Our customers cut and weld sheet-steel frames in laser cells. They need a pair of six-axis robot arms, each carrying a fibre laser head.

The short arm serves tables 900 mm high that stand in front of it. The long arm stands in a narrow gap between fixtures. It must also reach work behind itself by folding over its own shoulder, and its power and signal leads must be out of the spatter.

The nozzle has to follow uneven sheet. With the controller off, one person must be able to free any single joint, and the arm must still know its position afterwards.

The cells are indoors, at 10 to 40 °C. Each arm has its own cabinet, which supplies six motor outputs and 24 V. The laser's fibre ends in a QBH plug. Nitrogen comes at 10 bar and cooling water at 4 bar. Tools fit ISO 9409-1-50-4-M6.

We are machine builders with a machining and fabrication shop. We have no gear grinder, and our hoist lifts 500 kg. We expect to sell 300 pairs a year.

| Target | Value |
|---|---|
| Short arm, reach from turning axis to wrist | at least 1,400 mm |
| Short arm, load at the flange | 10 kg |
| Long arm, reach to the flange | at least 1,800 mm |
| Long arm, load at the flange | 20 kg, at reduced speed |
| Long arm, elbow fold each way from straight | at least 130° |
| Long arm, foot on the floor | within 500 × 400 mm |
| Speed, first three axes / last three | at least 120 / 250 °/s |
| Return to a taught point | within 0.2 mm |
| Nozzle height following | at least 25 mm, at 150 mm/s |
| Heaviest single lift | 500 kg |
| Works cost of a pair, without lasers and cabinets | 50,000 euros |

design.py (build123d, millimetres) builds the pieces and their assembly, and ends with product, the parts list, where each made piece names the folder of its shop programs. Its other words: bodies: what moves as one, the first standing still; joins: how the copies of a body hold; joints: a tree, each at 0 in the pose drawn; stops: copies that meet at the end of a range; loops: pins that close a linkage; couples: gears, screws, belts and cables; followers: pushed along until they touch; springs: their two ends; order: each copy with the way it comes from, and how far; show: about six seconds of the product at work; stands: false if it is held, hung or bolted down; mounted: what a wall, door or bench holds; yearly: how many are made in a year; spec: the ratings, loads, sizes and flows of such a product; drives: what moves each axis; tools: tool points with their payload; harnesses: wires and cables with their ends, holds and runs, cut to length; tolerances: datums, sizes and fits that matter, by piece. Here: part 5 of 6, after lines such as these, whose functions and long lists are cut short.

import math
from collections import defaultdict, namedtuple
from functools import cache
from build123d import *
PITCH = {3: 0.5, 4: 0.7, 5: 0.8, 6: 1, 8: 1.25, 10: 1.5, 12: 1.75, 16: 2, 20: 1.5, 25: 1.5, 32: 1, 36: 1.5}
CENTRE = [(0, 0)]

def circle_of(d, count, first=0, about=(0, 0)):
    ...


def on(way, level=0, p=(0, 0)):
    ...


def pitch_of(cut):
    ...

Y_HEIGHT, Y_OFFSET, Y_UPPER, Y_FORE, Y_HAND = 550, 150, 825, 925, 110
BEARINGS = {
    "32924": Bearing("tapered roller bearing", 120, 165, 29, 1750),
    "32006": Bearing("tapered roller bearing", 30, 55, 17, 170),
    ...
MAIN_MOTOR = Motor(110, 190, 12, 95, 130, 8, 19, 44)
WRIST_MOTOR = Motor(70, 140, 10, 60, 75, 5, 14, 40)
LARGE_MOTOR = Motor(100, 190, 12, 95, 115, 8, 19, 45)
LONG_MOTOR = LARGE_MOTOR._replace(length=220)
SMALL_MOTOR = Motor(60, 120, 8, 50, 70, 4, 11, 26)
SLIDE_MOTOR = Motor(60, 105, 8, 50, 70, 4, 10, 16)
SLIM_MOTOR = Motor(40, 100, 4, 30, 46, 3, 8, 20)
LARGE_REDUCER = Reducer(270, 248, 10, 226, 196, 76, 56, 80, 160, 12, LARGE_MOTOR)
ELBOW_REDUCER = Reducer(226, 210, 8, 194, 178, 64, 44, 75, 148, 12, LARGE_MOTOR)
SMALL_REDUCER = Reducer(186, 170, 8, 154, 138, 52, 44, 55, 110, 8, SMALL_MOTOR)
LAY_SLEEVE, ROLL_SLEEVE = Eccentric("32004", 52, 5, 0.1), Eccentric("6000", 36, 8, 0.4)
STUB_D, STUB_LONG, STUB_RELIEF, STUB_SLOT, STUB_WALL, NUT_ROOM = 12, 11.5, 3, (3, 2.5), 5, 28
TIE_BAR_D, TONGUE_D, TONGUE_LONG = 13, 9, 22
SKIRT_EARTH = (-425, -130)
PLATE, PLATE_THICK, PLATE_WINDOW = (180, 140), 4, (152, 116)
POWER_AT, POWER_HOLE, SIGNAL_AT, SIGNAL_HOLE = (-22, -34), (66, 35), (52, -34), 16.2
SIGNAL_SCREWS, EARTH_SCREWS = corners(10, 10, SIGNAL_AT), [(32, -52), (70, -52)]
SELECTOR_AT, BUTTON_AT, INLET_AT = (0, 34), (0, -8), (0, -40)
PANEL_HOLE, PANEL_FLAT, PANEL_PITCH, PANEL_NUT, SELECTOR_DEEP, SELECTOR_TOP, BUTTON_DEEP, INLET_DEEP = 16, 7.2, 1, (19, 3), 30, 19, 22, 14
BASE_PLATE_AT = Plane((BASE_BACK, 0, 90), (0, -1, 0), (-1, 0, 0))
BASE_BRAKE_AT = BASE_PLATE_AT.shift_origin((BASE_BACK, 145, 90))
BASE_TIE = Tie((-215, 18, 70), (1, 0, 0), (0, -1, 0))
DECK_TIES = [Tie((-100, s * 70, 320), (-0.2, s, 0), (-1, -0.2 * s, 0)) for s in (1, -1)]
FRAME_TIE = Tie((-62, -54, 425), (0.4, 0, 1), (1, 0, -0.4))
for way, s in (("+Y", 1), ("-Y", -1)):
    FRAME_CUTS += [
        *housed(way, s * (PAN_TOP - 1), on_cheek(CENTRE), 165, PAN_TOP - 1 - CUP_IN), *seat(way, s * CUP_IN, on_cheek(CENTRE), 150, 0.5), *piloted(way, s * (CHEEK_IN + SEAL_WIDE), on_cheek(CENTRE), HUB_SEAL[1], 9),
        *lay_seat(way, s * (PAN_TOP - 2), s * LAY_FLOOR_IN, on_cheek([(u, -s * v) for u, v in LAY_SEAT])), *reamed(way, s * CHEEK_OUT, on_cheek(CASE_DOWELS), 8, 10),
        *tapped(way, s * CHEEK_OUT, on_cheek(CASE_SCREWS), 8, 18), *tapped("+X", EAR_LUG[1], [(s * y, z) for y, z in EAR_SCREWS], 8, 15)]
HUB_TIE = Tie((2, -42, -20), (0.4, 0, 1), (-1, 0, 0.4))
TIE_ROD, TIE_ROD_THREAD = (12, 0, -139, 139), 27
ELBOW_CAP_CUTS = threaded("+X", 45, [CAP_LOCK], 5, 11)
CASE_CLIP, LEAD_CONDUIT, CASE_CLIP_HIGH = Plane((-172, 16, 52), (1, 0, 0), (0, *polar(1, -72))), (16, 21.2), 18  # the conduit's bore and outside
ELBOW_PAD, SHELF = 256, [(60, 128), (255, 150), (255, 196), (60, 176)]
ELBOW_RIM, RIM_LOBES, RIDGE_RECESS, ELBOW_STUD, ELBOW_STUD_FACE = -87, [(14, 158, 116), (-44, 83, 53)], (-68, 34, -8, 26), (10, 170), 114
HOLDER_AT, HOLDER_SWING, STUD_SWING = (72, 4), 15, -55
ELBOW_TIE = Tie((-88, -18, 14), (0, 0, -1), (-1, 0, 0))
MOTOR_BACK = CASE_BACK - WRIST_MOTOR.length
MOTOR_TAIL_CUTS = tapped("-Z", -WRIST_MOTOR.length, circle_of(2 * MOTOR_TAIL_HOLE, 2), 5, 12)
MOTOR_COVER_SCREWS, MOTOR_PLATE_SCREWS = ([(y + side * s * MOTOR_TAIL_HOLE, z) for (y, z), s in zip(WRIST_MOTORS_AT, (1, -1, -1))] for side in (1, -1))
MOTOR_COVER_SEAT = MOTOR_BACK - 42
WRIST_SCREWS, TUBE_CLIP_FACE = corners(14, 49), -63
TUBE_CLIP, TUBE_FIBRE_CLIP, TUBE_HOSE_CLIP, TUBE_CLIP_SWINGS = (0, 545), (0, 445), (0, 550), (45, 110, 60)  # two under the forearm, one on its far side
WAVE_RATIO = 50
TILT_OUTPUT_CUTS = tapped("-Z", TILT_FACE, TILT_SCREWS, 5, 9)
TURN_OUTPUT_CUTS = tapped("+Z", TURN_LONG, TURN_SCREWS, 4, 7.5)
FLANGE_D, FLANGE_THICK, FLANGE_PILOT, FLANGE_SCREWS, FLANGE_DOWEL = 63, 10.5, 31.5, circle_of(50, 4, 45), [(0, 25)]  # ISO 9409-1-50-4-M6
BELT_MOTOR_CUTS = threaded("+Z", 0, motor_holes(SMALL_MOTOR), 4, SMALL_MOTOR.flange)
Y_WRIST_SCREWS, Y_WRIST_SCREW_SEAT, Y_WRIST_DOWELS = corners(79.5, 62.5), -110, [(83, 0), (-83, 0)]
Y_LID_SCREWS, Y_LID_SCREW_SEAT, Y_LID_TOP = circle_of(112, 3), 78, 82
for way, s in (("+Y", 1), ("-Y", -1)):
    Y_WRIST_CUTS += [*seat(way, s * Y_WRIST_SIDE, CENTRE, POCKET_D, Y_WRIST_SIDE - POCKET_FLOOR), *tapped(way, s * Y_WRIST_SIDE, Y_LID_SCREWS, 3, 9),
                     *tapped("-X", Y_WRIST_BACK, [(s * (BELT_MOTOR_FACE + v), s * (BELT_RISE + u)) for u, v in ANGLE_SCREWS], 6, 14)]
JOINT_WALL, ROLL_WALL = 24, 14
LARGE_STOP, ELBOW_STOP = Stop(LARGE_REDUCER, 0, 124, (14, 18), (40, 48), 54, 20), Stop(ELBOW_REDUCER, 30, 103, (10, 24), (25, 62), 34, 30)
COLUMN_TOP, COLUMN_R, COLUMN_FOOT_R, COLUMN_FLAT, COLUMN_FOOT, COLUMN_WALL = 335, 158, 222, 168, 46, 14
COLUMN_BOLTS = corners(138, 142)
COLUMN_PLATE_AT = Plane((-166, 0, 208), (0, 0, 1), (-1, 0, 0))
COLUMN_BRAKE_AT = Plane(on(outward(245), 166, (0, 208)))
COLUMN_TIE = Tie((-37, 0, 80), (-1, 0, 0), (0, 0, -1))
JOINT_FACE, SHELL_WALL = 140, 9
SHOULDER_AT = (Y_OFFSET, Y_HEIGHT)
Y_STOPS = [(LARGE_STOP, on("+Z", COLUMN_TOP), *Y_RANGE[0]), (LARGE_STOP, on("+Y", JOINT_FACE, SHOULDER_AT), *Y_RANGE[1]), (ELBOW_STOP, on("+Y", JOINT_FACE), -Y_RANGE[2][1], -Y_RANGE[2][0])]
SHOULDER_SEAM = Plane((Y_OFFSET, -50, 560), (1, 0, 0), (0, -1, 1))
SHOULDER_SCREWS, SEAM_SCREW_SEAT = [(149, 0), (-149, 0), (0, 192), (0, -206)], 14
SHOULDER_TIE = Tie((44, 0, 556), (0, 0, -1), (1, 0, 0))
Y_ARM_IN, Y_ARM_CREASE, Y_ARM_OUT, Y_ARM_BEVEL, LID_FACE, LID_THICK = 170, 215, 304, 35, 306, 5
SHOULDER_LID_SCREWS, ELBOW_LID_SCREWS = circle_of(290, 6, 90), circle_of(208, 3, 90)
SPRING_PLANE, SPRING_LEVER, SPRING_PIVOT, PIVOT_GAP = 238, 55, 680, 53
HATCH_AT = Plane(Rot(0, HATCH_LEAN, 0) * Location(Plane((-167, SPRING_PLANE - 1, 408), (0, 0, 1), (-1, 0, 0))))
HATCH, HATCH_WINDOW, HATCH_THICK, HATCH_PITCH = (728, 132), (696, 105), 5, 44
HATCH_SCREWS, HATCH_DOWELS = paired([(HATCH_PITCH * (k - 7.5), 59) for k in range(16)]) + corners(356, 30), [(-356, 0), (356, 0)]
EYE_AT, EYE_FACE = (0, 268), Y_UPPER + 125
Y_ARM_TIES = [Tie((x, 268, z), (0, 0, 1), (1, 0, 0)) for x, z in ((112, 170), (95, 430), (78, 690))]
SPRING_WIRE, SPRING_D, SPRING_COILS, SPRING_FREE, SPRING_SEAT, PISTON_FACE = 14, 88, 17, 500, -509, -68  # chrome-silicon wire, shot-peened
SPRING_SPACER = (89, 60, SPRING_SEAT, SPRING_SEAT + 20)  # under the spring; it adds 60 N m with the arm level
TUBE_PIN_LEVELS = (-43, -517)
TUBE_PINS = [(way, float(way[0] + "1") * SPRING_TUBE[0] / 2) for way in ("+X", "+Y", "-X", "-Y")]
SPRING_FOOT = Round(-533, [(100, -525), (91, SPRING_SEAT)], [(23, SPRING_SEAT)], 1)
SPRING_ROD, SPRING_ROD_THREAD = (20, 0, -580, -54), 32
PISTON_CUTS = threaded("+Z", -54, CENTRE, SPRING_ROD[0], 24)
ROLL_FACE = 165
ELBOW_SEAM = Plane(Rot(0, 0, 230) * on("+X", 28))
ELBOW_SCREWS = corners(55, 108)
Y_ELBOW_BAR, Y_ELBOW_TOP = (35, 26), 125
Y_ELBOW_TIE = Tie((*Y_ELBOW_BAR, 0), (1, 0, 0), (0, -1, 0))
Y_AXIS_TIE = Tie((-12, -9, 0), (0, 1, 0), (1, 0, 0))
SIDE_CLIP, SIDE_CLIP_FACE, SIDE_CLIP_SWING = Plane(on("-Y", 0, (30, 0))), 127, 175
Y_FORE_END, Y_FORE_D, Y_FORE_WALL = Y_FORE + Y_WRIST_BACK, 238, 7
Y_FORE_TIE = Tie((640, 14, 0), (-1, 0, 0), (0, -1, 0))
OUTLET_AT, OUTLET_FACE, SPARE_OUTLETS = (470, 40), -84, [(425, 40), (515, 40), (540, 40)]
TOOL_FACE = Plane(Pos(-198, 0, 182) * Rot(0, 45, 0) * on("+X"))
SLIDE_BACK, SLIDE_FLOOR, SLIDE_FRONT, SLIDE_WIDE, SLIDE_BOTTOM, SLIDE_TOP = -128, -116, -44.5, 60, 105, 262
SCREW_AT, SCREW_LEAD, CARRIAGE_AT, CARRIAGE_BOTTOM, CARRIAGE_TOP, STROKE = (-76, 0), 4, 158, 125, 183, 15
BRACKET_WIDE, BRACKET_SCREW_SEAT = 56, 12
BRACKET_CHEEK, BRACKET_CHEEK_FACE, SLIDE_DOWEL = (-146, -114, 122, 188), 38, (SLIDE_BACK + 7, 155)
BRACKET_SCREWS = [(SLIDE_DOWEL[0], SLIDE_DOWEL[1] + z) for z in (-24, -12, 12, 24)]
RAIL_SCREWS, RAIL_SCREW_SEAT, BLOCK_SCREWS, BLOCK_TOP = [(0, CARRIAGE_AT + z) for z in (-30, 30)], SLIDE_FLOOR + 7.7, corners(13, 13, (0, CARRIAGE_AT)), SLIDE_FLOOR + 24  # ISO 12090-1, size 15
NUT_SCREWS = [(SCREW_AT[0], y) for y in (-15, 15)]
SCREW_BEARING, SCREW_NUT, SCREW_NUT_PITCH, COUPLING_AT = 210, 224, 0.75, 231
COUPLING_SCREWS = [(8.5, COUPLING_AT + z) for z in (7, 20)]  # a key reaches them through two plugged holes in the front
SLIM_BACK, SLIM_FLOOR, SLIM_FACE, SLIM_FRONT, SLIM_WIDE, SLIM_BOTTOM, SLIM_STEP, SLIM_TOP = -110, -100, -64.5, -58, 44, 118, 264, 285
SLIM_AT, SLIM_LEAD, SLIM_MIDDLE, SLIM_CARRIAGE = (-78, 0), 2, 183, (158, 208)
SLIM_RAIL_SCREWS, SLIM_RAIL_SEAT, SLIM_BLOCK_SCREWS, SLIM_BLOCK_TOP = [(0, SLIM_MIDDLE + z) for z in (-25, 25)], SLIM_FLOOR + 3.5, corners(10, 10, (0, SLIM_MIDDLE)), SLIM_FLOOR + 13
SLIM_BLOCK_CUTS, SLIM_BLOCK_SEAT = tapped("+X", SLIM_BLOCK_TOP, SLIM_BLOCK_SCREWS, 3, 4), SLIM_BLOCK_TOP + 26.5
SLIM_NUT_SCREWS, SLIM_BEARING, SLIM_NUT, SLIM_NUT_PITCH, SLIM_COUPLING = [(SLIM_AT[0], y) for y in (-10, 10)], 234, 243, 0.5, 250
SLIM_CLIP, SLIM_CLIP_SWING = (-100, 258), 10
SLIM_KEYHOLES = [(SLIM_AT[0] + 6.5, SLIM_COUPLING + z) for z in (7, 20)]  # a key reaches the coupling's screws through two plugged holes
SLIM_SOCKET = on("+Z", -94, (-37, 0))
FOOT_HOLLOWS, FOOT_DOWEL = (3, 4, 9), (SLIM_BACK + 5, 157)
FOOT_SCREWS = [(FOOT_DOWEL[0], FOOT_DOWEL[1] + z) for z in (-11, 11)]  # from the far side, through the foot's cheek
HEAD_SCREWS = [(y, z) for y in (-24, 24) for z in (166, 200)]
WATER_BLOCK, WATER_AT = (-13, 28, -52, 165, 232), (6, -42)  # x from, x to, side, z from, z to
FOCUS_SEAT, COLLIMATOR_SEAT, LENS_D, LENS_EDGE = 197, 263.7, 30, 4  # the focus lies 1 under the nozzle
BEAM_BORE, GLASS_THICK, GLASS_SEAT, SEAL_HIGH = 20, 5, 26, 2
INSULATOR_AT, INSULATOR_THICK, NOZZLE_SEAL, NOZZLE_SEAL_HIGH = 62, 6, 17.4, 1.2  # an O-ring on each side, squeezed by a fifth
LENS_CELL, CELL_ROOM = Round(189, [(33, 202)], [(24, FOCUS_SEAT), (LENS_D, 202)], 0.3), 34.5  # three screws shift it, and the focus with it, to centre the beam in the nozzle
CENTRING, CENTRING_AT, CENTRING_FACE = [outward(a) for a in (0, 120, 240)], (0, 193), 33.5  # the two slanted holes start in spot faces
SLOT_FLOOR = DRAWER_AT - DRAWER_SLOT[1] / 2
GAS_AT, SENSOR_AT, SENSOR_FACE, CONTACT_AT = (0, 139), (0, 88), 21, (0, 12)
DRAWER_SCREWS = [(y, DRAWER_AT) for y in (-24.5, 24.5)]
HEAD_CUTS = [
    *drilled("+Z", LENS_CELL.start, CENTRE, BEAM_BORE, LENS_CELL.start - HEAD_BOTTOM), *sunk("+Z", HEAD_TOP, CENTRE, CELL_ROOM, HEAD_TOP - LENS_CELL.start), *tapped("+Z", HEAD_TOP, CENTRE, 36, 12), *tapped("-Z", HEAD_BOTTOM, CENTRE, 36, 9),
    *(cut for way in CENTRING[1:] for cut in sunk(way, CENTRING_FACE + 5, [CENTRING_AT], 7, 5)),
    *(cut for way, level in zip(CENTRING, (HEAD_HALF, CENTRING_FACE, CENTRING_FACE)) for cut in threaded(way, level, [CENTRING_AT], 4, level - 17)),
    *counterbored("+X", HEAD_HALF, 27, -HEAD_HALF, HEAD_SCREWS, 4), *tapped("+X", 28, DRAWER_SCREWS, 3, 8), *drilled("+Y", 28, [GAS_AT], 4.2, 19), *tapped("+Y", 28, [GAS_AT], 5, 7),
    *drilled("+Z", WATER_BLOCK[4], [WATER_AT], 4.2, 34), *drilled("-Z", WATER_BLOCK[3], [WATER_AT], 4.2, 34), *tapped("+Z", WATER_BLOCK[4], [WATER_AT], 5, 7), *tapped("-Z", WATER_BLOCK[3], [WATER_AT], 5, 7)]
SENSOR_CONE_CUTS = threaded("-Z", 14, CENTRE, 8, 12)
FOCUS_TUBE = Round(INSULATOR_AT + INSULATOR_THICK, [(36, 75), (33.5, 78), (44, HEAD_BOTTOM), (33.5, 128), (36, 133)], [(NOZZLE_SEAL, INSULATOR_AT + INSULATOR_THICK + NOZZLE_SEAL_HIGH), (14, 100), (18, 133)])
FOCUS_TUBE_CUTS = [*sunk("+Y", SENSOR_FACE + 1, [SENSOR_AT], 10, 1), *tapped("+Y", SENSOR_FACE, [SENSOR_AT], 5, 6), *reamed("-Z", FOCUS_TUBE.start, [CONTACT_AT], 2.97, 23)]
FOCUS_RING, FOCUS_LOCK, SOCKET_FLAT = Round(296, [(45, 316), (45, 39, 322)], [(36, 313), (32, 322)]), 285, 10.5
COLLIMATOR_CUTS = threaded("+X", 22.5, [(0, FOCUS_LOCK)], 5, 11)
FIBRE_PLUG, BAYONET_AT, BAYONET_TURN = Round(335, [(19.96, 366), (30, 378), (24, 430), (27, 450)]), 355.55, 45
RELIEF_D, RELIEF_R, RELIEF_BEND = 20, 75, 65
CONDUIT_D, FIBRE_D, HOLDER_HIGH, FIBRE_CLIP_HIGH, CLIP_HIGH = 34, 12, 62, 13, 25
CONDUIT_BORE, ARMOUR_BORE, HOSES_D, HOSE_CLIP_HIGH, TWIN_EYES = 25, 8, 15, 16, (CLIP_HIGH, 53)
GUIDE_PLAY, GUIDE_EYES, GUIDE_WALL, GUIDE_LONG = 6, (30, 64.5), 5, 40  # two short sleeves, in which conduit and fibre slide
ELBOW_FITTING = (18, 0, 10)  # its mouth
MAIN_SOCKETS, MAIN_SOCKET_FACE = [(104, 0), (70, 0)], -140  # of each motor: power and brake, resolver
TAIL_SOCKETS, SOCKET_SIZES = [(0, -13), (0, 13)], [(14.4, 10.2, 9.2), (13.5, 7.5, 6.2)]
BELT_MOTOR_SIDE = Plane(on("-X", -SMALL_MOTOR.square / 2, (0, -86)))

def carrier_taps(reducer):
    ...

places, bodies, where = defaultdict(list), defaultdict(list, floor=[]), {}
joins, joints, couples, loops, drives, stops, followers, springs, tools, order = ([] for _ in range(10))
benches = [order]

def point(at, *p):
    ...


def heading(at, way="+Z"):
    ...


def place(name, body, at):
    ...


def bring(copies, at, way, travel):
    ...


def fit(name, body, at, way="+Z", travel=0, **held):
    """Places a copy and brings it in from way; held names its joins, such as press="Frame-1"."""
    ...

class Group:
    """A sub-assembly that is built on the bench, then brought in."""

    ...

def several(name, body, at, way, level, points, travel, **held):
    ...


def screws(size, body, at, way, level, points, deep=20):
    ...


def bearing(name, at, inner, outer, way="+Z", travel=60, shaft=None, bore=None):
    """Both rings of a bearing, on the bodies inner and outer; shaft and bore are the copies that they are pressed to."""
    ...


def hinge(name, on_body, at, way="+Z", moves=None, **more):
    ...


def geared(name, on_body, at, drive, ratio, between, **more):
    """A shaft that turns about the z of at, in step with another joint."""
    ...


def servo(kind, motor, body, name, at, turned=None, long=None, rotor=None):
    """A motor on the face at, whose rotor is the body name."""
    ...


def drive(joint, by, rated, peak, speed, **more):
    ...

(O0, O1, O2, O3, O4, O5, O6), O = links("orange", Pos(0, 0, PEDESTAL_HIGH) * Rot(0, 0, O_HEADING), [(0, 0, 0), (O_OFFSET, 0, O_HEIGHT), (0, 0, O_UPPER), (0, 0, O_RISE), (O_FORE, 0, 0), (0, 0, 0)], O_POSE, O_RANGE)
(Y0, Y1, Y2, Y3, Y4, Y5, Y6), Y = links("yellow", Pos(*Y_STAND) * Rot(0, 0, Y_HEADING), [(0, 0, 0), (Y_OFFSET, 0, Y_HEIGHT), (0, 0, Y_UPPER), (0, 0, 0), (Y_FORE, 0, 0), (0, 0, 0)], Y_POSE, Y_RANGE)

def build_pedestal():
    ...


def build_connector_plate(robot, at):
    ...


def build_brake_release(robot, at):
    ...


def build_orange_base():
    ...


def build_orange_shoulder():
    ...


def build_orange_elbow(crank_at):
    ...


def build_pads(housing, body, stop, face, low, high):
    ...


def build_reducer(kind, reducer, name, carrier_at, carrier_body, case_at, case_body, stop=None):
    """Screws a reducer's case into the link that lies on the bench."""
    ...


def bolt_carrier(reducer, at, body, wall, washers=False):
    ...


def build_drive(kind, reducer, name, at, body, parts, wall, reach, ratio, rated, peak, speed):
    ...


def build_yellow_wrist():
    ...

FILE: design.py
def build_spring_unit():
    pin_at = Y1 * on("+Y", SPRING_PLANE, (Y_OFFSET, Y_HEIGHT + SPRING_LEVER))
    pin = (Y2.inverse() * pin_at).position
    at = Y2 * Pos(0, SPRING_PLANE, SPRING_PIVOT) * Rot(0, -math.degrees(math.atan2(pin.X, SPRING_PIVOT - pin.Z)), 0)
    tube_body, rod_body, drawn_out = "spring tube", "spring rod", math.hypot(pin.X, SPRING_PIVOT - pin.Z) - SPRING_PIVOT + SPRING_LEVER
    seat_at = pin_at * Pos(0, 0, JOINT_FACE + LARGE_REDUCER.length - SPRING_PLANE)
    fit("Crank spacer", Y[1], seat_at, "+Z", 110)
    with Group("spring unit", Y2, "-X", [(-74, 0, 0), (0, 0, 46), (-220, 0, 0)]):
        tube = fit("Spring tube", tube_body, at)
        foot = fit("Tube foot", tube_body, at, "-Z", 30)
        fit("Rod bush", tube_body, at * Pos(0, 0, SPRING_FOOT.start + 2), "-Z", 30, press=foot)
        fit("Spring liner", tube_body, at, "+Z", 490)
        fit("Spring spacer", tube_body, at, "+Z", 490)
        spring = fit("Balancer spring", tube_body, at * Pos(0, 0, SPRING_SPACER[3]), "+Z", 490)
        with Group("pull rod", at, "+Z", 580):
            fit("Pull rod", rod_body, at)
            fit("Piston", rod_body, at, "+Z", 35)
        head = fit("Tube head", tube_body, at, "+Z", 30)
        for way in ("+Y", "-Y"):
            fit("Pivot bush", tube_body, at * on(way) * Pos(0, 0, 2), "+Z", 60, press=head)
        for z, cap in zip(TUBE_PIN_LEVELS, (head, foot)):
            for way, level in TUBE_PINS:
                fit("Pin 8x20", tube_body, at * on(way, level * 0.59, (0, z)), "+Z", 30, press=[tube, cap])
        bring([place("Rod end", rod_body, at * Pos(0, 0, -math.hypot(pin.X, SPRING_PIVOT - pin.Z))), place("Rod end ball", Y[1], pin_at * Pos(0, 0, -8))], at, "-Z", 45)
    fit("Pivot pin", Y[2], Y2 * on("+Y", Y_ARM_IN, (0, SPRING_PIVOT)), "-Z", 130, press="Side arm-1")
    fit("Crank pin", Y[1], seat_at, "+Z", 110)
    screws("M12x60", Y[1], seat_at, "+Z", 34, CENTRE, 70)
    hinge(tube_body, Y[2], at, "+Y")
    joints.append({"name": rod_body, "type": "slide", "on": tube_body, "moves": rod_body, "at": point(at, 0, 0, PISTON_FACE), "axis": heading(at, "-Z"), "range": [-drawn_out - 0.5, 104 - drawn_out]})
    loops.append({"between": [rod_body, Y[1]], "at": point(pin_at), "axis": heading(pin_at)})
    springs.append({"copy": spring, "from": [tube_body, point(at, 0, 0, SPRING_SPACER[3])], "to": [rod_body, point(at, 0, 0, PISTON_FACE)]})


def build_yellow():
    column = fit("Column", "floor", Y0, "+Z", 100)
    several("Foot sleeve", "floor", Y0, "+Z", 0, COLUMN_BOLTS, 40, glue=column)
    build_pads(column, "floor", *Y_STOPS[0])
    at = Y0 * Pos(0, 0, COLUMN_TOP)
    with Group("yellow shoulder", Y1, "+Z", 40):
        build_pads(fit("Shoulder", Y[1], Y1), Y[1], *Y_STOPS[1])
        parts = build_reducer("Large", LARGE_REDUCER, "yellow 1", at, "floor", Y1 * Pos(0, 0, COLUMN_TOP), Y[1], LARGE_STOP)
    bolt_carrier(LARGE_REDUCER, at, "floor", JOINT_WALL)
    build_drive("Large", LARGE_REDUCER, "yellow 1", at, "floor", parts, JOINT_WALL, 380, 121, 650, 1300, 200)
    at, elbow_at = Y1 * on("+Y", JOINT_FACE, SHOULDER_AT), Y3 * on("+Y", JOINT_FACE) * Rot(0, 0, 180)
    with Group("yellow upper arm", Y2, "+Y", 60):
        fit("Side arm", Y[2], Y2)
        fit("Lifting eye", Y[2], Y2 * on("+Z", EYE_FACE, EYE_AT) * Rot(0, 0, 25), "+Z", 40)
        parts = build_reducer("Large", LARGE_REDUCER, "yellow 2", at, Y[1], Y2 * on("+Y", JOINT_FACE), Y[2], LARGE_STOP)
        elbow_parts = build_reducer("Elbow", ELBOW_REDUCER, "yellow 3", elbow_at, Y[3], Y2 * on("+Y", JOINT_FACE, (0, Y_UPPER)), Y[2], ELBOW_STOP)
        build_spring_unit()
    bolt_carrier(LARGE_REDUCER, at, Y[1], JOINT_WALL, washers=True)
    build_drive("Long", LARGE_REDUCER._replace(motor=LONG_MOTOR), "yellow 2", at, Y[1], parts, JOINT_WALL, 400, 121, 975, 1950, 200)
    with Group("yellow elbow", Y3, "-Y", 40):
        build_pads(fit("Elbow", Y[3], Y3), Y[3], *Y_STOPS[2])
    bolt_carrier(ELBOW_REDUCER, elbow_at, Y[3], JOINT_WALL)
    at = Y3 * on("+X", ROLL_FACE) * Rot(0, 0, 180)
    with Group("yellow forearm", Y4, "+X", 40):
        fit("Forearm", Y[4], Y4)
        fit("Air outlet", Y[4], Y4 * on("-Z", OUTLET_FACE, OUTLET_AT), "+Z", 30)
        screws("M6x12", Y[4], Y4, "-Z", OUTLET_FACE - 4, SPARE_OUTLETS, 40)
        parts = build_reducer("Small", SMALL_REDUCER, "yellow 4", at, Y[3], Y4 * on("+X", ROLL_FACE), Y[4])
    bolt_carrier(SMALL_REDUCER, at, Y[3], ROLL_WALL)
    build_drive("Small", SMALL_REDUCER, "yellow 4", at, Y[3], parts, ROLL_WALL, 340, 81, 110, 150, 315)
    build_drive("Large", ELBOW_REDUCER, "yellow 3", elbow_at, Y[3], elbow_parts, JOINT_WALL, 300, -101, 490, 800, 255)
    several("Pin 6x16", Y[4], Y4, "+X", Y_FORE_END - 8, Y_WRIST_DOWELS, 20, press="Forearm-1")
    with Group("yellow wrist", Y4, "+X", 150):
        build_yellow_wrist()
    for y, z in Y_WRIST_SCREWS:
        several("Screw M8x30", Y[4], Y4, "+X", Y_FORE + Y_WRIST_SCREW_SEAT, [(y, z)], [(62, 0, 0), (0, y, z)])
    for way in ("+Y", "-Y"):
        at = Y4 * Pos(Y_FORE, 0, 0) * on(way)
        fit("Wrist lid", Y[4], at, "+Z", 25)
        screws("M3x10", Y[4], at, "+Z", Y_LID_SCREW_SEAT, Y_LID_SCREWS)


def close_covers():
    build_connector_plate("orange", O0 * on(BASE_PLATE_AT))
    build_brake_release("orange", O0 * on(BASE_BRAKE_AT))
    several("Earth screw", "floor", O0, "+Z", 0, [SKIRT_EARTH], 28)
    fit("Motor cover", O[3], O3, "-X", 70)
    screws("M5x50", O[3], O3, "-X", MOTOR_COVER_SEAT, MOTOR_COVER_SCREWS)
    build_connector_plate("yellow", Y0 * on(COLUMN_PLATE_AT))
    build_brake_release("yellow", Y0 * on(COLUMN_BRAKE_AT))
    for name, body, at, seam, points in (("Shoulder cover", Y[1], Y1, SHOULDER_SEAM, SHOULDER_SCREWS), ("Elbow cover", Y[3], Y3, ELBOW_SEAM, ELBOW_SCREWS)):
        fit(name, body, at * on(seam), "+Z", 160)
        screws("M6x25", body, at, seam, SEAM_SCREW_SEAT, points, 130)
    for name, z, points in (("Shoulder lid", 0, SHOULDER_LID_SCREWS), ("Elbow lid", Y_UPPER, ELBOW_LID_SCREWS)):
        at = Y2 * on("+Y", LID_FACE, (0, z)) * Rot(0, 0, 180)
        fit(name, Y[2], at, "+Z", 20)
        several("Countersunk screw", Y[2], at, "+Z", LID_THICK, points, 30)
    several("Pin 8x20", Y[2], Y2, HATCH_AT, -15, HATCH_DOWELS, 30, press="Side arm-1")
    fit("Spring hatch", Y[2], Y2 * on(HATCH_AT), "+Z", 20)
    several("Hatch screw", Y[2], Y2, HATCH_AT, HATCH_THICK, HATCH_SCREWS, 30)


def build_slide(robot, fixed, moving, at):
    slide = f"{robot} slide"
    body = fit("Slide body", fixed, at)
    several("Pin 6x16", fixed, at, "+Y", SLIDE_WIDE / 2 - 8, [SLIDE_DOWEL], 20, press=body)
    guide = place("Rail", fixed, at), place("Rail block", moving, at)
    bring(guide, at, "+X", 80)
    for p, way in zip(RAIL_SCREWS, ("+Z", "-Z")):
        screws("M4x16", fixed, at, "+X", RAIL_SCREW_SEAT, [p], 70)
        benches[-1][-1]["aside"] = {guide[1]: [STROKE * v for v in heading(at, way)]}
    screw_at, rotor = at * Pos(*SCREW_AT), f"{slide} rotor"
    with Group(f"{robot} carriage", at, "+X", 60):
        carriage = fit("Carriage", moving, at)
        nut = fit("Ball nut", moving, screw_at * Pos(0, 0, CARRIAGE_TOP), "+Z", 80)
        heads = screws("M3x10", moving, at, "+Z", CARRIAGE_TOP + 5, NUT_SCREWS, 40)
    screws("M4x35", moving, at, "+X", -62, BLOCK_SCREWS, 40)
    with Group(rotor, screw_at, "+Z", 140):
        screw = fit("Ball screw", rotor, screw_at)
        bearing("3200", screw_at * Pos(0, 0, SCREW_BEARING), rotor, fixed, "+Z", 40, screw, body)
        fit("Screw nut", rotor, screw_at * Pos(0, 0, SCREW_NUT), "+Z", 25)
    fit("Threaded ring", fixed, screw_at, "+Z", 45)
    coupling = fit("Coupling", rotor, screw_at, "+Z", 45, clamp=screw)
    motor = servo("Slide", SLIDE_MOTOR, fixed, rotor, screw_at * on("-Z", SLIDE_TOP))
    joins.append([coupling, motor[1], "clamp"])
    several("Set screw", fixed, at, "+X", SLIDE_FRONT - 0.5, COUPLING_SCREWS, 30)
    joints.append({"name": slide, "type": "slide", "on": fixed, "moves": moving, "at": point(at, SLIDE_FLOOR + 8, 0, CARRIAGE_AT), "axis": heading(at), "range": [-STROKE, STROKE]})
    stops.extend([{"joint": slide, "at": -STROKE, "between": [carriage, body]}, {"joint": slide, "at": STROKE, "between": [heads[0], body]}])
    geared(rotor, fixed, screw_at * Pos(0, 0, SCREW_BEARING + 7), slide, -360 / SCREW_LEAD, (screw, nut), unit=True)
    drive(slide, motor, 800, 1500, 200)


def build_slim_slide(robot, fixed, moving, at):
    slide = f"{robot} slide"
    body = fit("Slim upright", fixed, at)
    several("Pin 6x16", fixed, at, "-Y", 10 - SLIM_WIDE / 2, [FOOT_DOWEL], 20, press=body)
    guide = place("Slim rail", fixed, at), place("Slim rail block", moving, at)
    bring(guide, at, "+X", 50)
    for p, way in zip(SLIM_RAIL_SCREWS, ("+Z", "-Z")):
        screws("M3x10", fixed, at, "+X", SLIM_RAIL_SEAT, [p], 40)
        benches[-1][-1]["aside"] = {guide[1]: [STROKE * v for v in heading(at, way)]}
    screw_at, rotor = at * Pos(*SLIM_AT), f"{slide} rotor"
    with Group(f"{robot} carriage", at, "+X", 40):
        carriage = fit("Slim carriage", moving, at)
        nut = fit("Slim ball nut", moving, screw_at * Pos(0, 0, SLIM_CARRIAGE[1]), "+Z", 60)
        heads = screws("M3x10", moving, at, "+Z", SLIM_CARRIAGE[1] + 4, SLIM_NUT_SCREWS, 40)
    screws("M3x30", moving, at, "+X", SLIM_BLOCK_SEAT, SLIM_BLOCK_SCREWS, 40)
    with Group(rotor, screw_at, "+Z", 120):
        screw = fit("Slim ball screw", rotor, screw_at)
        bearing("30_6", screw_at * Pos(0, 0, SLIM_BEARING), rotor, fixed, "+Z", 40, screw, body)
        fit("Slim screw nut", rotor, screw_at * Pos(0, 0, SLIM_NUT), "+Z", 25)
    fit("Slim ring", fixed, screw_at, "+Z", 45)
    coupling = fit("Slim coupling", rotor, screw_at, "+Z", 45, clamp=screw)
    motor = servo("Slim", SLIM_MOTOR, fixed, rotor, screw_at * on("-Z", SLIM_TOP))
    joins.append([coupling, motor[1], "clamp"])
    several("Set screw", fixed, at, "-Y", 0.5 - SLIM_WIDE / 2, SLIM_KEYHOLES, 30)
    joints.append({"name": slide, "type": "slide", "on": fixed, "moves": moving, "at": point(at, SLIM_FLOOR + 6, 0, SLIM_MIDDLE), "axis": heading(at), "range": [-STROKE, STROKE]})
    stops.extend([{"joint": slide, "at": -STROKE, "between": [carriage, body]}, {"joint": slide, "at": STROKE, "between": [heads[0], body]}])
    geared(rotor, fixed, screw_at * Pos(0, 0, SLIM_BEARING + 4), slide, -360 / SLIM_LEAD, (screw, nut), unit=True)
    drive(slide, motor, 800, 1500, 200)


def build_head(robot, moving, at):
    with Group(moving, at, "+X", 30):
        fit("Head body", moving, at)
        fit("Lens cell", moving, at, "+Z", 65)
        for way in CENTRING:
            several("Centring screw", moving, at, way, LENS_CELL.outer[0][0] / 2 + 15.98, [CENTRING_AT], 40)
        fit("Focus lens", moving, at * Pos(0, 0, FOCUS_SEAT), "+Z", 55)
        fit("Lens O-ring", moving, at * Pos(0, 0, FOCUS_SEAT + LENS_EDGE + SEAL_HIGH / 2), "+Z", 50)
        fit("Lens spacer", moving, at, "+Z", 50)
        fit("Collimating lens", moving, at * on("-Z", COLLIMATOR_SEAT), "-Z", 15)
        fit("Collimator tube", moving, at, "+Z", 40)
        fit("Focus ring", moving, at, "+Z", 20)
        fit("Fibre socket", moving, at, "+Z", 55)
        several("Set screw", moving, at, "+X", SOCKET_FLAT + 5.98, [(0, FOCUS_LOCK)], 30)
        tube = fit("Focus tube", moving, at, "-Z", 20)
        several("Sensor socket", moving, at, "+Y", SENSOR_FACE, [SENSOR_AT], 15)
        sleeve = fit("Contact sleeve", moving, at * Pos(*CONTACT_AT), "-Z", 25, press=tube)
        fit("Sensor contact", moving, at * Pos(*CONTACT_AT), "-Z", 25, press=sleeve)
        with Group(f"{robot} nozzle", at, "-Z", 30):
            fit("Sensor cone", moving, at)
            fit("Nozzle", moving, at, "-Z", 15)
            fit("Cone bush", moving, at, "-Z", 70)
            fit("Nozzle nut", moving, at, "-Z", 85)
            fit("Nozzle O-ring", moving, at * Pos(0, 0, INSULATOR_AT - NOZZLE_SEAL_HIGH / 2), "+Z", 25)
            fit("Insulator", moving, at * Pos(0, 0, INSULATOR_AT), "+Z", 25)
            fit("Nozzle O-ring", moving, at * Pos(0, 0, FOCUS_TUBE.start + NOZZLE_SEAL_HIGH / 2), "+Z", 25)
        with Group(f"{robot} drawer", at, "+X", 60):
            drawer = fit("Glass drawer", moving, at)
            fit("Cover glass", moving, at * Pos(0, 0, SLOT_FLOOR + SEAL_HIGH), "-Z", 15)
            fit("Glass seal", moving, at * Pos(0, 0, SLOT_FLOOR), "-Z", 15, press=drawer)
        screws("M3x10", moving, at, "+X", 33, DRAWER_SCREWS)
        several("Hose fitting", moving, at, "+Z", WATER_BLOCK[4], [WATER_AT], 15)
        for face, swing in ((on("+Y", 28, GAS_AT), -90), (on("-Z", WATER_BLOCK[3], WATER_AT), 180)):
            fit("Elbow fitting", moving, at * face * Rot(0, 0, swing), "+Z", 15)
    screws("M4x70", moving, at, "+X", 27, HEAD_SCREWS)


def build_laser(names, flange, payload, slim=False):
    """Height slide and laser head are built on the bench, and go on the bracket as one; gives the head's frame."""
    robot, fixed = names[1].split()[0], names[6]
    moving, face = f"{robot} head", where[flange]
    at = face * on(TOOL_FACE).inverse()
    tools.append({"on": flange, "at": point(face), "payload_kg": payload})
    fit("Centring ring", fixed, face, "+Z", 20)
    fit("Slide foot" if slim else "Head bracket", fixed, at, TOOL_FACE, 25)
    screws("M6x20", fixed, face, "+Z", BRACKET_SCREW_SEAT, FLANGE_SCREWS, 85)
    with Group(f"{robot} tool", at, "+Y" if slim else "-Y", 70):
        (build_slim_slide if slim else build_slide)(robot, fixed, moving, at)
        build_head(robot, moving, at)
    if slim:
        screws("M5x20", fixed, at, "-Y", -BRACKET_WIDE / 2, FOOT_SCREWS)
    else:
        screws("M6x20", fixed, at, "+Y", BRACKET_CHEEK_FACE, BRACKET_SCREWS)
    fit("Fibre plug", moving, at, "+Z", 45)
    benches[-1][-1]["turn"] = {"at": point(at), "axis": heading(at), "angle": BAYONET_TURN}
    return at


build_pedestal()

build_orange_base()
build_orange_elbow(build_orange_shoulder())
build_yellow()
close_covers()
O_HEAD, Y_HEAD = build_laser(O, "Tool flange-1", 10, slim=True), build_laser(Y, "Tool flange-2", 20)
fit("Conduit holder", O[3], O3 * on("+Z", ELBOW_PAD, HOLDER_AT) * Rot(0, 0, HOLDER_SWING), "+Z", 30)
fit("Fibre clip", O[3], O3 * on("+Y", ELBOW_STUD_FACE, ELBOW_STUD) * Rot(0, 0, STUD_SWING), "+Z", 30)
for name, face, swing in zip(("Conduit clip", "Fibre clip", "Hose clip"), (on("-Z", TUBE_CLIP_FACE, TUBE_CLIP[::-1]), on("-Z", TUBE_CLIP_FACE, TUBE_FIBRE_CLIP[::-1]), on("-Y", TUBE_CLIP_FACE, TUBE_HOSE_CLIP[::-1])), TUBE_CLIP_SWINGS):
    fit(name, O[4], O4 * face * Rot(0, 0, swing), "+Z", 30)
fit("Hose clip", O[6], O_HEAD * on("-Y", -SLIM_WIDE / 2, SLIM_CLIP) * Rot(0, 0, SLIM_CLIP_SWING), "+Z", 30)
fit("Twin clip", Y[3], Y3 * on(SIDE_CLIP, SIDE_CLIP_FACE) * Rot(0, 0, SIDE_CLIP_SWING), "+Z", 30)
fit("Guide rings", Y[3], Y3 * on("+Z", Y_ELBOW_TOP, Y_ELBOW_BAR), "+Z", 30)

# ---------------------------------------------------------------- wiring

# Each arm's controller stands in a cabinet of its own, with the fuses, the drives and their overload trips, the brake outputs, the contactors and the stop button that cuts them.
# Power socket: 3 x 400 V from six drives, 5 A to motors 1 to 3 (6.5 A to Yellow's 2) and 2 A to motors 4 to 6, each with its earth; 24 V, 0.8 A to each brake.
# Signal socket: 24 V, 0.3 A and RS-485 to J7 of the resolver board, whose J1 to J6 excite and read the six resolvers by screened twisted pairs.
# Brake release, with the controller unplugged: the battery box's plug in the power socket shorts each motor's U, V and W, and its fused 24 V at the inlet feed 0.8 A to the one brake that the selector picks, while the button is held.
# Each motor has two plugs: one for 600 V with phases, earth and brake, and one for its resolver and the screen.
# Dress pack, which comes from the laser's cabinet over the cell's overhead boom: fibre; gas and water; 48 V, 5 A and CAN to the slide motor's own driver; coax to the height sensor.

harnesses = []
CONDUIT, ARMOUR = f"conduit {CONDUIT_BORE}", f"yellow conduit {ARMOUR_BORE}"


class Harness:
    """Collects the ends, holds, runs and wires of one harness."""

    def __init__(self, name, **more):
        self.ends, self.holds, self.runs, self.wires, self.cables = {}, {}, [], [], []
        harnesses.append({"name": name, **vars(self), **more})

    def end(self, key, copy, by, at, **more):
        self.ends[key] = {"on": copy, "by": by, "at": point(at), "out": heading(at), "row": heading(at, "+X"), **more}

    def ring(self, key, copy, at, way):
        self.ends[key] = {"on": copy, "by": "ring M4", "at": point(at), "out": heading(at, way), "row": heading(at)}

    def open_end(self, key, body, frame, p, way):
        self.ends[key] = {"by": "open", "body": body, "at": point(frame, *p), "out": heading(frame, way)}

    def hold(self, key, frame, p, way, **by):
        self.holds[key] = {**by, "at": point(frame, *p), "along": heading(frame, way)}

    def clip(self, key, copy, *eye):
        self.hold(key, where[copy], (0, *eye), "+X", by=copy)

    def tie(self, key, copy, tie, bundle):
        beside = Vector(tie.way).normalized() * 0.7 * TONGUE_LONG + Vector(tie.side).normalized() * (TONGUE_D + bundle) / 2
        self.hold(key, where[copy], beside + tie.at, tie.way, tie=copy)

    def run(self, start, long, end, *legs, **more):
        """legs: a frame, then points in it."""
        self.runs.append({"via": [start, long, *(point(frame, *p) for frame, *points in legs for p in points), end], **more})

    def cable(self, kind, d, start, end, **more):
        self.cables.append({"kind": kind, "d": d, "from": start, "to": end, **more})


def arm_harness(robot, k, after, motors):
    """The ends and wires between a connector plate and six motors, and the link to its resolver board."""
    socket, board = f"Power socket-{k}", f"Resolver board-{k}"
    h, inside = Harness(f"{robot} arm", after=after), where[socket] * on("-Z", -8)
    h.end("power", socket, "lead", inside, pins={str(n + 1): point(inside, 4.5 * (n % 12 - 5.5), 6 * (n // 12 - 1), 0) for n in range(36)})
    lugs = where[f"Brake selector-{k}"] * on("-Z", -SELECTOR_DEEP)
    h.end("release", f"Brake selector-{k}", "solder", lugs, pins={str(n): point(lugs, *p) for n, p in enumerate(circle_of(26, 12), 1)})
    for axis, copy in enumerate(motors, 1):
        kind, at = copy.split()[0], where[copy]
        motor = {"Main": MAIN_MOTOR, "Wrist": WRIST_MOTOR, "Large": LARGE_MOTOR, "Long": LONG_MOTOR}.get(kind, SMALL_MOTOR)
        face = at * (on("+Z", MAIN_SOCKET_FACE) if kind == "Main" else on(BELT_MOTOR_SIDE) if kind == "Belt" else on("-Z", -motor.length))
        plugs = zip(("M23 6", "M12 8"), MAIN_SOCKETS) if kind == "Main" else zip(("Mini-Fit 2x3", "Micro-Fit 2x4"), TAIL_SOCKETS)
        for key, (plug, p) in zip("ms", plugs):
            h.end(f"{key}{axis}", copy, plug, face * Pos(*p), keyed="by the length of its branch")
        h.ends[f"r{axis}"] = {"board": board, "ref": f"J{axis}", "keyed": "by a numbered sleeve"}
        size, amps = ("AWG16", 6.5) if motor == LONG_MOTOR else ("1 mm2", 5) if axis < 4 else ("0.5 mm2", 2)
        for pin, (net, colour) in enumerate((("U", "brown"), ("V", "black"), ("W", "grey"), ("PE", "green-yellow"), ("BRAKE", "red"), ("BRAKE_0V_", "blue")), 1):
            wire = f"{size} flex 600 V {colour}" if pin < 5 else f"0.25 mm2 flex 600 V {colour}"
            chain = [f"power.{6 * axis - 6 + pin}", *[f"release.{6 * (pin - 5) + axis}"] * (pin > 4), f"m{axis}.{pin}"]
            h.wires += [[f"{net}{axis}", a, b, wire, amps if pin < 4 else 0.8 * (pin > 4)] for a, b in zip(chain, chain[1:])]
        cores = zip(f"EXC{(axis + 2) // 3} GND SIN{axis} REF COS{axis} REF GND".split(), "white brown green yellow grey pink black".split())  # thin-wall ETFE, for twist; the last is the screen's drain wire
        h.cable("7x0.08 screened robot cable", 3.2, f"r{axis}", f"s{axis}", cores=[[net, str(pin), str(pin), colour, 0.05] for pin, (net, colour) in enumerate(cores, 1)])
    link, plate = Harness(f"{robot} link", after=board), where[f"Connector plate-{k}"]
    link.end("socket", f"Signal socket-{k}", "solder", plate * on("-Z", PLATE_THICK - 8, SIGNAL_AT), pitch=2.5)
    link.ends["board"] = {"board": board, "ref": "J7"}
    link.run("socket", 180, "board", (plate, (44, -26, -38), (-42, 38, -44)), cover="twisted")
    for pin, (net, colour, amps) in enumerate((("+24V", "red", 0.3), ("GND", "black", 0.3), ("A", "white", 0.02), ("B", "green", 0.02)), 1):
        link.wires.append([net, f"socket.{pin}", f"board.{pin}", f"0.25 mm2 flex {colour}", amps])
    earth = Harness(f"{robot} earth", after=board)
    earth.end("socket", socket, "lead", inside * Pos(29, 0))
    earth.ring("plate", f"Connector plate-{k}", plate * on("-Z", 0, EARTH_SCREWS[0]), "-Y")
    earth.run("socket", 85, "plate", (plate, (10, -36, -26), (27, -25, -28), (32, -14, -12)))
    earth.wires.append(["PE", "socket.1", "plate.1", "1.5 mm2 flex green-yellow"])
    wire_release(robot, k)
    return h


def wire_release(robot, k):
    """From the inlet through the button to the selector's two wipers."""
    h, plate = Harness(f"{robot} release", after=f"Panel nut-{3 * k}"), where[f"Brake plate-{k}"]
    h.end("inlet", f"Release inlet-{k}", "solder", plate * on("-Z", PLATE_THICK - INLET_DEEP, INLET_AT), pitch=5)
    h.end("button", f"Brake button-{k}", "solder", plate * on("-Z", PLATE_THICK - BUTTON_DEEP, BUTTON_AT), pitch=5)
    h.end("wipers", f"Brake selector-{k}", "solder", plate * on("-Y", SELECTOR_AT[1] - 17, (0, 4 - SELECTOR_DEEP)), pitch=3)
    h.hold("fork", plate, (0, -8, -44), "+Y")
    for key, long in (("inlet", 56), ("button", 28), ("wipers", 36)):
        h.run("fork", long, key)
    for net, start, end, colour in (("+24V", "inlet.1", "button.1", "red"), ("RELEASE", "button.2", "wipers.1", "red"), ("0V", "inlet.2", "wipers.2", "blue")):
        h.wires.append([net, start, end, f"0.25 mm2 flex {colour}", 0.8])


def wire_orange():
    """Up through the hollow axis 1, through the upper arm's hub, and out of its window to the wrist motors."""
    h = arm_harness("Orange", 1, "Rod pin-2", [f"{kind} motor-{k}" for kind in ("Main", "Wrist") for k in (1, 2, 3)])
    for tie in (("base", "Base-1", BASE_TIE, 23), ("left", "Frame-1", DECK_TIES[0], 14), ("right", "Frame-1", DECK_TIES[1], 10), ("frame", "Frame-1", FRAME_TIE, 15),
                ("hub", "Upper arm-1", HUB_TIE, 15), ("elbow", "Elbow housing-1", ELBOW_TIE, 15)):
        h.tie(*tie)
    for key, long in (("power", 225), ("r1", 215), ("r2", 215), ("r3", 220), ("r4", 230), ("r5", 230), ("r6", 235)):
        h.run(key, long, "base", **({"cover": "ties"} if key == "power" else {}))
    h.run("release", 270, "base", cover="ties")
    for key, long, (x, y), above in (("left", 585, (-8, 11), (-70, 45, 335)), ("right", 595, (-8, -12), (-70, -45, 335)), ("frame", 640, (11, 0), (-15, -15, 360))):
        h.run("base", long, key, (O0, (-140, 6 + y, 50), (-60, 1.5 * y, 42 - x), (x - 5, y, 90), (x, y, 145), (x, y, 285)), (O1, above), cover="sleeve")
    for tie, axis, s in (("right", 2, -1), ("left", 3, 1)):
        h.run(tie, 260, f"m{axis}", (O1, (-122, s * 115, 312), (-116, s * 190, 300), (-60, s * 240, 300)), cover="sleeve")
        h.run(tie, 280, f"s{axis}", (O1, (-116, s * 115, 320), (-108, s * 195, 318), (-55, s * 248, 325)))
    h.run("left", 175, "m1", (O1, (-126, 125, 310), (-145, 180, 312)), cover="sleeve")
    h.run("left", 165, "s1", (O1, (-126, 125, 326), (-152, 168, 338)))
    h.run("frame", 295, "hub", (O1, (10, -42, 525)), cover="sleeve")
    h.run("hub", 825, "elbow", (O2, (38, -30, 110), (35, -20, 300), (-5, -18, 500), (-60, -18, 620), (-88, -18, 710)), cover="sleeve")
    h.clip("case", "Lead clip-1", 0, CASE_CLIP_HIGH)
    h.hold("motors", where["Conduit gland-1"], (0, 0, 8), "-Z", by="Conduit gland-1")
    h.run("elbow", 107, "case", cover="spiral")
    h.run("case", 166, "motors", cover=f"conduit {LEAD_CONDUIT[0]}")
    for plug, long, y, z in (("m4", 115, 42, 135), ("s4", 105, 55, 95), ("m5", 140, -5, 150), ("s5", 160, 0, 170), ("m6", 120, -5, 115), ("s6", 130, -5, 130)):
        h.run("motors", long, plug, (O3, (MOTOR_BACK - 38, y, z)))
        h.ends[plug]["fitted_in_place"] = True
    strap = Harness("Pedestal earth")
    strap.ring("plate", "Connector plate-1", where["Connector plate-1"] * on("+Z", PLATE_THICK, EARTH_SCREWS[1]), "+X")
    strap.ring("skirt", "Pedestal skirt-1", O0 * Pos(*SKIRT_EARTH), "-Y")
    strap.run("plate", 135, "skirt", (O0, (-388, -140, 28), (-405, -170, 14)))
    strap.wires.append(["PE", "plate.1", "skirt.1", "2.5 mm2 flex green-yellow"])


def wire_yellow():
    """Through the hollow reducers of axes 1 to 4, where the wires lie loose along the axis, so that each twists on its own."""
    h = arm_harness("Yellow", 2, "Large motor-2", ["Large motor-1", "Long motor-1", "Large motor-2", "Small motor-1", "Belt motor-1", "Belt motor-2"])
    for tie in (("column", "Column-1", COLUMN_TIE, 22), ("shoulder", "Shoulder-1", SHOULDER_TIE, 18), ("axis", "Elbow-1", Y_AXIS_TIE, 15), ("elbow", "Elbow-1", Y_ELBOW_TIE, 12), ("forearm", "Forearm-1", Y_FORE_TIE, 12),
                *((key, "Side arm-1", tie, 17) for key, tie in zip(("low", "middle", "high"), Y_ARM_TIES))):
        h.tie(*tie)
    for key, long in (("power", 240), ("release", 305), ("r1", 225), ("r2", 250), ("r3", 275), ("r4", 225), ("r5", 255), ("r6", 280)):
        h.run(key, long, "column", **({} if key[1].isdigit() else {"cover": "ties"}))
    h.run("column", 555, "shoulder", (Y0, (0, 0, 115), (0, 0, 280), (0, 0, 445)), (Y1, (40, 0, 495)))
    h.run("shoulder", 915, "low", (Y1, (85, -35, 615), (132, -50, 575), (Y_OFFSET, 0, Y_HEIGHT), (Y_OFFSET, 105, Y_HEIGHT)), (Y2, (0, 250, 0), (25, 286, -45), (100, 275, -45), (132, 268, 60)))
    h.run("low", 264, "middle", cover="braid")
    h.run("middle", 264, "high", cover="braid")
    h.run("high", 440, "axis", (Y2, (62, 282, 780), (18, 288, 815), (0, 255, Y_UPPER)), (Y3, (0, 115, 0)))
    h.run("axis", 250, "elbow", (Y3, (0, -40, 30), (3, -22, 74), (12, 12, 58), (18, 14, 20)), cover="ties")
    h.run("elbow", 610, "forearm", (Y3, (110, 0, 0), (225, 0, 0)), (Y4, (370, 22, -25), (500, -20, -22)))
    for axis, (tie, power, signal, *legs) in enumerate((
            ("column", 172, 177, (Y0, (0, 0, 45), (55, 0, 50))), ("shoulder", 345, 345, (Y1, (75, -60, 615), (145, -140, 585), (208, -150, 555))),
            ("axis", 200, 200, (Y3, (-2, -60, -20), (-30, -112, -15))), ("axis", 150, 150, (Y3, (-8, -40, -25)))), 1):
        h.run(tie, power, f"m{axis}", *legs, cover="braid")
        h.run(tie, signal, f"s{axis}", *legs)
    for axis, s in ((5, 1), (6, -1)):  # a loop in each lead lets the wrist stand 150 off the forearm, where a hand reaches the plugs
        for key, cover in (("m", {"cover": "braid"}), ("s", {})):
            h.run("forearm", 290, f"{key}{axis}", (Y4, (680, s * 25, s * 15), (670, s * 66, s * 35), (625, s * 35, s * 48), (645, -s * 30, s * 42)), **cover)


def dress_pack(robot, k, head, motor, socket):
    """The fibre in its armour, and the conduit with the head's hoses and cables."""
    fibre, conduit = Harness(f"{robot} fibre"), Harness(f"{robot} conduit")
    fibre.end("head", f"Fibre plug-{k}", "lead", head * Pos(-RELIEF_R, 0, FIBRE_PLUG.outer[-1][-1]) * Rot(0, -RELIEF_BEND, 0) * Pos(RELIEF_R, 0))
    fibre.cable("yellow fibre", 5, "supply", "head")
    straight, angled = Pos(0, 0, 16), Pos(ELBOW_FITTING) * on("+X")
    for key, copy, mouth in (("gas", f"Elbow fitting-{2 * k - 1}", angled), ("water in", f"Hose fitting-{k}", straight), ("water out", f"Elbow fitting-{2 * k}", angled)):
        conduit.end(key, copy, "fitting", where[copy] * mouth)
        conduit.cable("white PU hose 6x4" if key == "gas" else "black PU hose 6x4", 6, "supply", key)
    conduit.end("sensor", f"Sensor socket-{k}", "SMA", where[f"Sensor socket-{k}"] * Pos(0, 0, 12), exit=heading(head, (-0.5, 0, 1)))
    conduit.cable("coax RG174", 2.8, "supply", "sensor", amps=0.01)
    conduit.end("slide", motor, "Micro-Fit 2x2", where[motor] * socket)
    cores = (("+48V", "red", 4.5), ("0V", "black", 4.5), ("CAN_H", "white", 0.05), ("CAN_L", "blue", 0.05))
    conduit.cable("4x0.5 screened robot cable", 6, "supply", "slide", cores=[[net, str(pin), str(pin), colour, amps] for pin, (net, colour, amps) in enumerate(cores, 1)])
    return fibre, conduit


def through(guide, *eye):
    """The leg of a run that slides in a ring; the bight behind the ring pays out what the wrist's turns take."""
    return where[guide], *((x, *eye) for x in (-35, 0, 35))


def dress_orange():
    """The fibre climbs behind the upper arm and passes under the forearm; the conduit runs from the elbow's ball to under the wrist."""
    fibre, conduit = dress_pack("Orange", 1, O_HEAD, "Slim motor-1", SLIM_SOCKET)
    fibre.open_end("supply", O[1], O1, (-60, 112, 760), (1, 0, 0.55))
    for k, key in enumerate(("frame", "elbow", "forearm"), 1):
        fibre.clip(key, f"Fibre clip-{k}", 0, FIBRE_CLIP_HIGH)
    fibre.run("supply", 144, "frame", cover=ARMOUR)
    fibre.run("frame", 1070, "elbow", (O3, (310, 305, -215), (185, 410, -155), (20, 385, -70), (-45, 255, 85)), cover=ARMOUR)
    fibre.run("elbow", 675, "forearm", (O3, (130, 210, 155), (245, 240, 165), (330, 225, 95), (400, 145, 60)), cover=ARMOUR)
    fibre.run("forearm", 1080, "head", (O3, (470, -115, 115), (415, -245, 225), (370, -325, 345), (510, -210, 445)), cover=ARMOUR)
    conduit.open_end("supply", O[3], O3, (-110, -150, 200), (0.3, 0.5, 1))
    conduit.clip("holder", "Conduit holder-1", 0, HOLDER_HIGH)
    conduit.clip("wrist", "Conduit clip-1", 0, CLIP_HIGH)
    conduit.clip("side", "Hose clip-1", 0, HOSE_CLIP_HIGH)
    conduit.clip("head", "Hose clip-2", 0, HOSE_CLIP_HIGH)
    conduit.run("supply", 305, "holder", (O3, (-55, -70, 295)), cover=CONDUIT)
    conduit.run("holder", 805, "wrist", (O3, (180, 65, 285), (280, 115, 240), (395, 175, 245), (500, 185, 260)), cover=CONDUIT)
    conduit.run("wrist", 185, "side", (O3, (570, -45, 50), (545, -78, 85)), cover="ties")
    conduit.run("side", 725, "head", (O3, (565, -220, 140), (595, -305, 165), (665, -270, 195), (775, -150, 225)), cover="ties")
    for key, long, *points in (("water in", 165, (-50, -46, 275), (-15, -42, 292)), ("water out", 185, (-55, -50, 235), (-48, -48, 185)), ("slide", 240, (-55, -55, 275), (-70, -55, 310), (-110, -30, 315)),
                               ("gas", 255, (-50, -25, 275), (-32, 25, 262), (-5, 42, 210)), ("sensor", 330, (-48, -25, 282), (-36, 28, 265), (-22, 44, 190), (-20, 46, 135))):
        conduit.run("head", long, key, (O_HEAD, *points))


def dress_yellow():
    """Conduit and fibre come round the back of the elbow, and arch over the forearm to the head."""
    fibre, conduit = dress_pack("Yellow", 2, Y_HEAD, "Slide motor-1", on("-Z", -SLIDE_MOTOR.length))
    for harness, eye, cover in zip((conduit, fibre), TWIN_EYES, (CONDUIT, ARMOUR)):
        harness.open_end("supply", Y[3], where["Twin clip-1"], (-50, 0, eye), "+X")
        harness.clip("elbow", "Twin clip-1", 0, eye)
        harness.run("supply", 50, "elbow", cover=cover)
    fibre.run("elbow", 2280, "head", (Y3, (-280, -195, -25), (-480, -100, 65), (-280, 15, 170)), through("Guide rings-1", 0, GUIDE_EYES[1]),
              (Y3, (335, 20, 170), (555, 20, 205), (770, 35, 260)), cover=ARMOUR)
    conduit.hold("head", Y_HEAD, (-3, -37, 340), (0.75, 0.5, -1), tie="Fibre socket-2")
    conduit.run("elbow", 2180, "head", (Y3, (-235, -165, -25), (-400, -85, 50), (-235, 15, 140)), through("Guide rings-1", 0, GUIDE_EYES[0]),
                (Y3, (345, 0, 160), (595, 0, 205), (840, 0, 275), (1015, 15, 250)), cover=CONDUIT)
    for key, long, *points in (("water in", 100, (6, -38, 295)), ("water out", 235, (8, -50, 300), (-20, -52, 240), (-45, -45, 185)), ("slide", 270, (-25, -50, 300), (-65, -60, 360), (-76, -35, 415)),
                               ("gas", 220, (25, -15, 305), (22, 22, 265), (3, 39, 215)), ("sensor", 295, (27, -15, 312), (20, 26, 272), (-12, 40, 205), (-20, 44, 140))):
        conduit.run("head", long, key, (Y_HEAD, *points), **({"cover": "sleeve"} if key in ("slide", "sensor") else {}))  # of glass fibre, against spatter


wire_orange()
wire_yellow()
dress_orange()
dress_yellow()

# ---------------------------------------------------------------- the product

ORANGE, YELLOW, SILVER, BLACK = "#e8400f paint", "#ffa800 paint", "#aaa5a3 paint", "#161616 paint"
PIECES = {}
for material, finish, names in (
        ("mild steel S235", "#d62a0c paint", "Pedestal skirt, Pedestal deck, Pedestal ring, Pedestal rib"),
        ("mild steel S235", ORANGE, "Lifting ear, Keeper plate"),
        ("mild steel S235", "steel", "Cup ring"),
        ("mild steel S235", "zinc steel", "Connector plate, Spring tube, Motor bracket"),
        ("ductile iron", ORANGE, "Base, Gear pan, Frame, Upper arm, Crank, Parallel rod, Wrist housing, Tilt body"),
        ("aluminium A356", ORANGE, "Gear cover, Elbow housing, Wrist gear case, Motor cover, Forearm tube"),
        ("aluminium 6061-T6", ORANGE, "Wrist cover, Elbow cap"),
        ("acetal (POM)", "black plastic", "Cable guide, Steady sleeve"),
        ("HDPE", "white plastic", "Spring liner"),
        ("case-hardening steel 16MnCr5", "steel", "Lay shaft, Lay wheel, Roll shaft, Roll wheel, Spindle wheel, Tilt pinion, Turn pinion, Pivot pin"),
        ("alloy steel 42CrMo4", "steel", "Output wheel, Spindle, Outer wheel, Inner wheel, Idler, Cheek wheel, Cross shaft, Hand shaft, Long hand shaft, Elbow journal, Tie rod, Rod pin, Crank pin, Hub ring, Hub cap"),
        ("alloy steel 42CrMo4", "blackened steel", "Tool flange, Stop peg"),
        ("hardened shaft steel", "steel", "Outer shaft, Inner shaft"),
        ("steel C45", "steel", "Idler stud, Trunnion, Lay sleeve, Roll sleeve, Stop plate, Elbow stop plate, Crank spacer, Spring spacer, Rod spacer, Tube head, Tube foot, Piston, Pull rod"),
        ("steel C45", "blackened steel", "Foot sleeve"),
        ("stainless steel 303", "stainless steel", "Centring ring, Sensor cone, Nozzle nut, Focus ring"),
        ("aluminium A356", YELLOW, "Shoulder, Shoulder cover, Side arm, Elbow, Elbow cover, Forearm"),
        ("ductile iron", YELLOW, "Column"),
        ("aluminium 5052-H32", YELLOW, "Shoulder lid, Elbow lid, Spring hatch"),
        ("aluminium A356", SILVER, "Wrist fork, Long tilt body"),
        ("aluminium 6061-T6", "#f0eeea paint", "Wrist lid"),
        ("spring steel", "blackened steel", "Balancer spring"),
        ("aluminium 6061-T6", BLACK, "Head bracket, Slide body, Carriage, Slide foot, Slim upright, Slim carriage, Lens spacer"),
        ("aluminium 6061-T6", "aluminium", "Head body, Glass drawer, Focus tube, Collimator tube, Lens cell"),
        ("phenolic laminate", "brown plastic", "Cone bush"),
        ("copper", "copper", "Nozzle"),
        ("FR4", "green", "Resolver board"),
        ("alloy steel 42CrMo4", "steel", "Stop dog, Elbow stop dog"),
        ("PTFE", "white plastic", "Contact sleeve"),
        ("aluminium 5052-H32", ORANGE, "Motor plate"),
        ("mild steel S235", "zinc steel", "Brake plate"),
        ("TPU", "#b5651d plastic", "Peg buffer, Stop pad, Elbow stop pad"),
        ("steel C45", "steel", "Bearing cap, Mitre spacer, Tip spacer, Threaded ring, Slim ring"),
        ("mild steel S235", "steel", "Pinion keeper"),
        ("TPU", "#b5651d plastic", "Arm pad")):
    PIECES |= {name: {"folder": name.lower().replace(" ", "_"), "material": material, "finish": finish} for name in names.split(", ")}


def thread(d, start, end, male=True, pitch=None):
    return {"male": male, "d": d, "pitch": pitch or PITCH[d], "from": [0, 0, start], "to": [0, 0, end]}


def both_ends(rod, long):
    d, _, start, end = rod
    return [thread(d, start, start + long), thread(d, end - long, end)]


def taps(cuts):
    return [{"male": False, "d": c.d, "pitch": pitch_of(c), "from": list(c.at), "to": list(c.at - c.out * c.depth)} for c in cuts if c.kind.startswith("tap")]


def bought(name, what, material, finish, grams, threads=(), **more):
    PIECES[name] = {"bought": what, "material": material, "finish": finish, "grams": grams, **({"threads": list(threads)} if threads else {}), **more}


THREADS = {
    "Elbow journal": [thread(50, 109, 121, pitch=1.5)], "Tie rod": both_ends(TIE_ROD, TIE_ROD_THREAD), "Pull rod": both_ends(SPRING_ROD, SPRING_ROD_THREAD), "Piston": taps(PISTON_CUTS), "Elbow cap": taps(ELBOW_CAP_CUTS),
    "Nozzle": [thread(8, 17.5, 23)], "Sensor cone": taps(SENSOR_CONE_CUTS), "Nozzle nut": [thread(36, 67, 76, False)], "Focus tube": [thread(36, 68, 75), thread(36, 128, 133), *taps(FOCUS_TUBE_CUTS)],
    "Collimator tube": [thread(36, 234, 240), thread(36, 295, 306), *taps(COLLIMATOR_CUTS)], "Focus ring": [thread(36, 296, 310, False), thread(32, 313, 322, False)], "Head body": taps(HEAD_CUTS),
    "Threaded ring": [thread(32, SCREW_NUT + 2.5, COUPLING_AT)], "Slim ring": [thread(20, SLIM_NUT + 2.5, SLIM_COUPLING, pitch=1)],
    "Lay sleeve": [thread(STUB_D, -LAY_SLEEVE.floor - STUB_LONG, -LAY_SLEEVE.floor - STUB_RELIEF)]}
for name, threads in THREADS.items():
    PIECES[name]["threads"] = threads

for kind, what, finish, grams in (
        ("Main", "AC servo motor 400 V 2.5 kW 8 Nm, up to 4500 rpm, with pinion, resolver and 24 V brake", ORANGE, 9000),
        ("Wrist", "AC servo motor 400 V 750 W 2.4 Nm, up to 4500 rpm, with pinion, resolver and 24 V brake", ORANGE, 3200),
        ("Large", "AC servo motor 400 V 2 kW 6.4 Nm, up to 4500 rpm, with resolver and 24 V brake", BLACK, 7600),
        ("Long", "AC servo motor 400 V 3 kW 9.5 Nm, up to 4500 rpm, with resolver and 24 V brake", BLACK, 9200),
        ("Small", "AC servo motor 400 V 600 W 1.9 Nm, up to 6000 rpm, with resolver and 24 V brake", BLACK, 1900),
        ("Belt", "AC servo motor 400 V 600 W 1.9 Nm, up to 6000 rpm, with tapped flange, key, resolver and 24 V brake", BLACK, 1900),
        ("Slide", "AC servo motor 48 V 200 W 0.64 Nm 3000 rpm with encoder, driver and brake", BLACK, 1300),
        ("Slim", "AC servo motor 48 V 100 W 0.32 Nm, up to 6000 rpm, with encoder, driver, brake and angled connector", BLACK, 650)):
    bought(f"{kind} motor", what, "steel", finish, round(0.8 * grams))
    bought(f"{kind} rotor", what, "steel", "steel", round(0.2 * grams))
PIECES["Wrist motor"]["threads"] = taps(MOTOR_TAIL_CUTS)
PIECES["Belt motor"]["threads"] = taps(BELT_MOTOR_CUTS)
PIECES |= dict.fromkeys(("Roll rotor", "Tilt rotor", "Turn rotor"), PIECES.pop("Wrist rotor"))
for kind, what, grams, cuts in (("Tilt", "51 Nm, peak 127 Nm", 1100, TILT_OUTPUT_CUTS), ("Turn", "17 Nm, peak 39 Nm", 650, TURN_OUTPUT_CUTS)):
    what = f"flat strain wave reducer {WAVE_RATIO}:1 {what}, with crossed roller bearing and seals, greased"
    bought(f"{kind} reducer case", what, "steel", "blackened steel", round(0.45 * grams))
    bought(f"{kind} reducer output", what, "steel", "steel", round(0.4 * grams), taps(cuts))
    bought(f"{kind} reducer input", what, "steel", "steel", round(0.15 * grams))
for kind, reducer, what, grams in (("Large", LARGE_REDUCER, "121:1 980 Nm", 23000), ("Elbow", ELBOW_REDUCER, "101:1 490 Nm", 14600), ("Small", SMALL_REDUCER, "81:1 160 Nm", 7000)):
    what = f"hollow cycloidal reducer {what} with output bearings and seals, oil filled"
    bought(f"{kind} reducer carrier", what, "steel", "steel", round(0.68 * grams), taps(carrier_taps(reducer)))
    bought(f"{kind} reducer case", what, "steel", "blackened steel", round(0.3 * grams))
    bought(f"{kind} reducer input", what, "steel", "steel", 70 if kind != "Elbow" else 50)
for name, b in BEARINGS.items():
    for half, share in (("Inner", 0.42), ("Outer", 0.58)):
        bought(f"{half} ring {name}", f"{b.kind} {name.replace('_', '/')} {b.bore} x {b.outside} x {b.width}", "bearing steel 100Cr6", "steel", round(share * b.grams, 1))
for name in places:
    if name.startswith(("Screw M", "Pin ")):
        PIECES[name] = {"bought": name.replace("Screw", "ISO4762").replace("Pin", "ISO2338")}
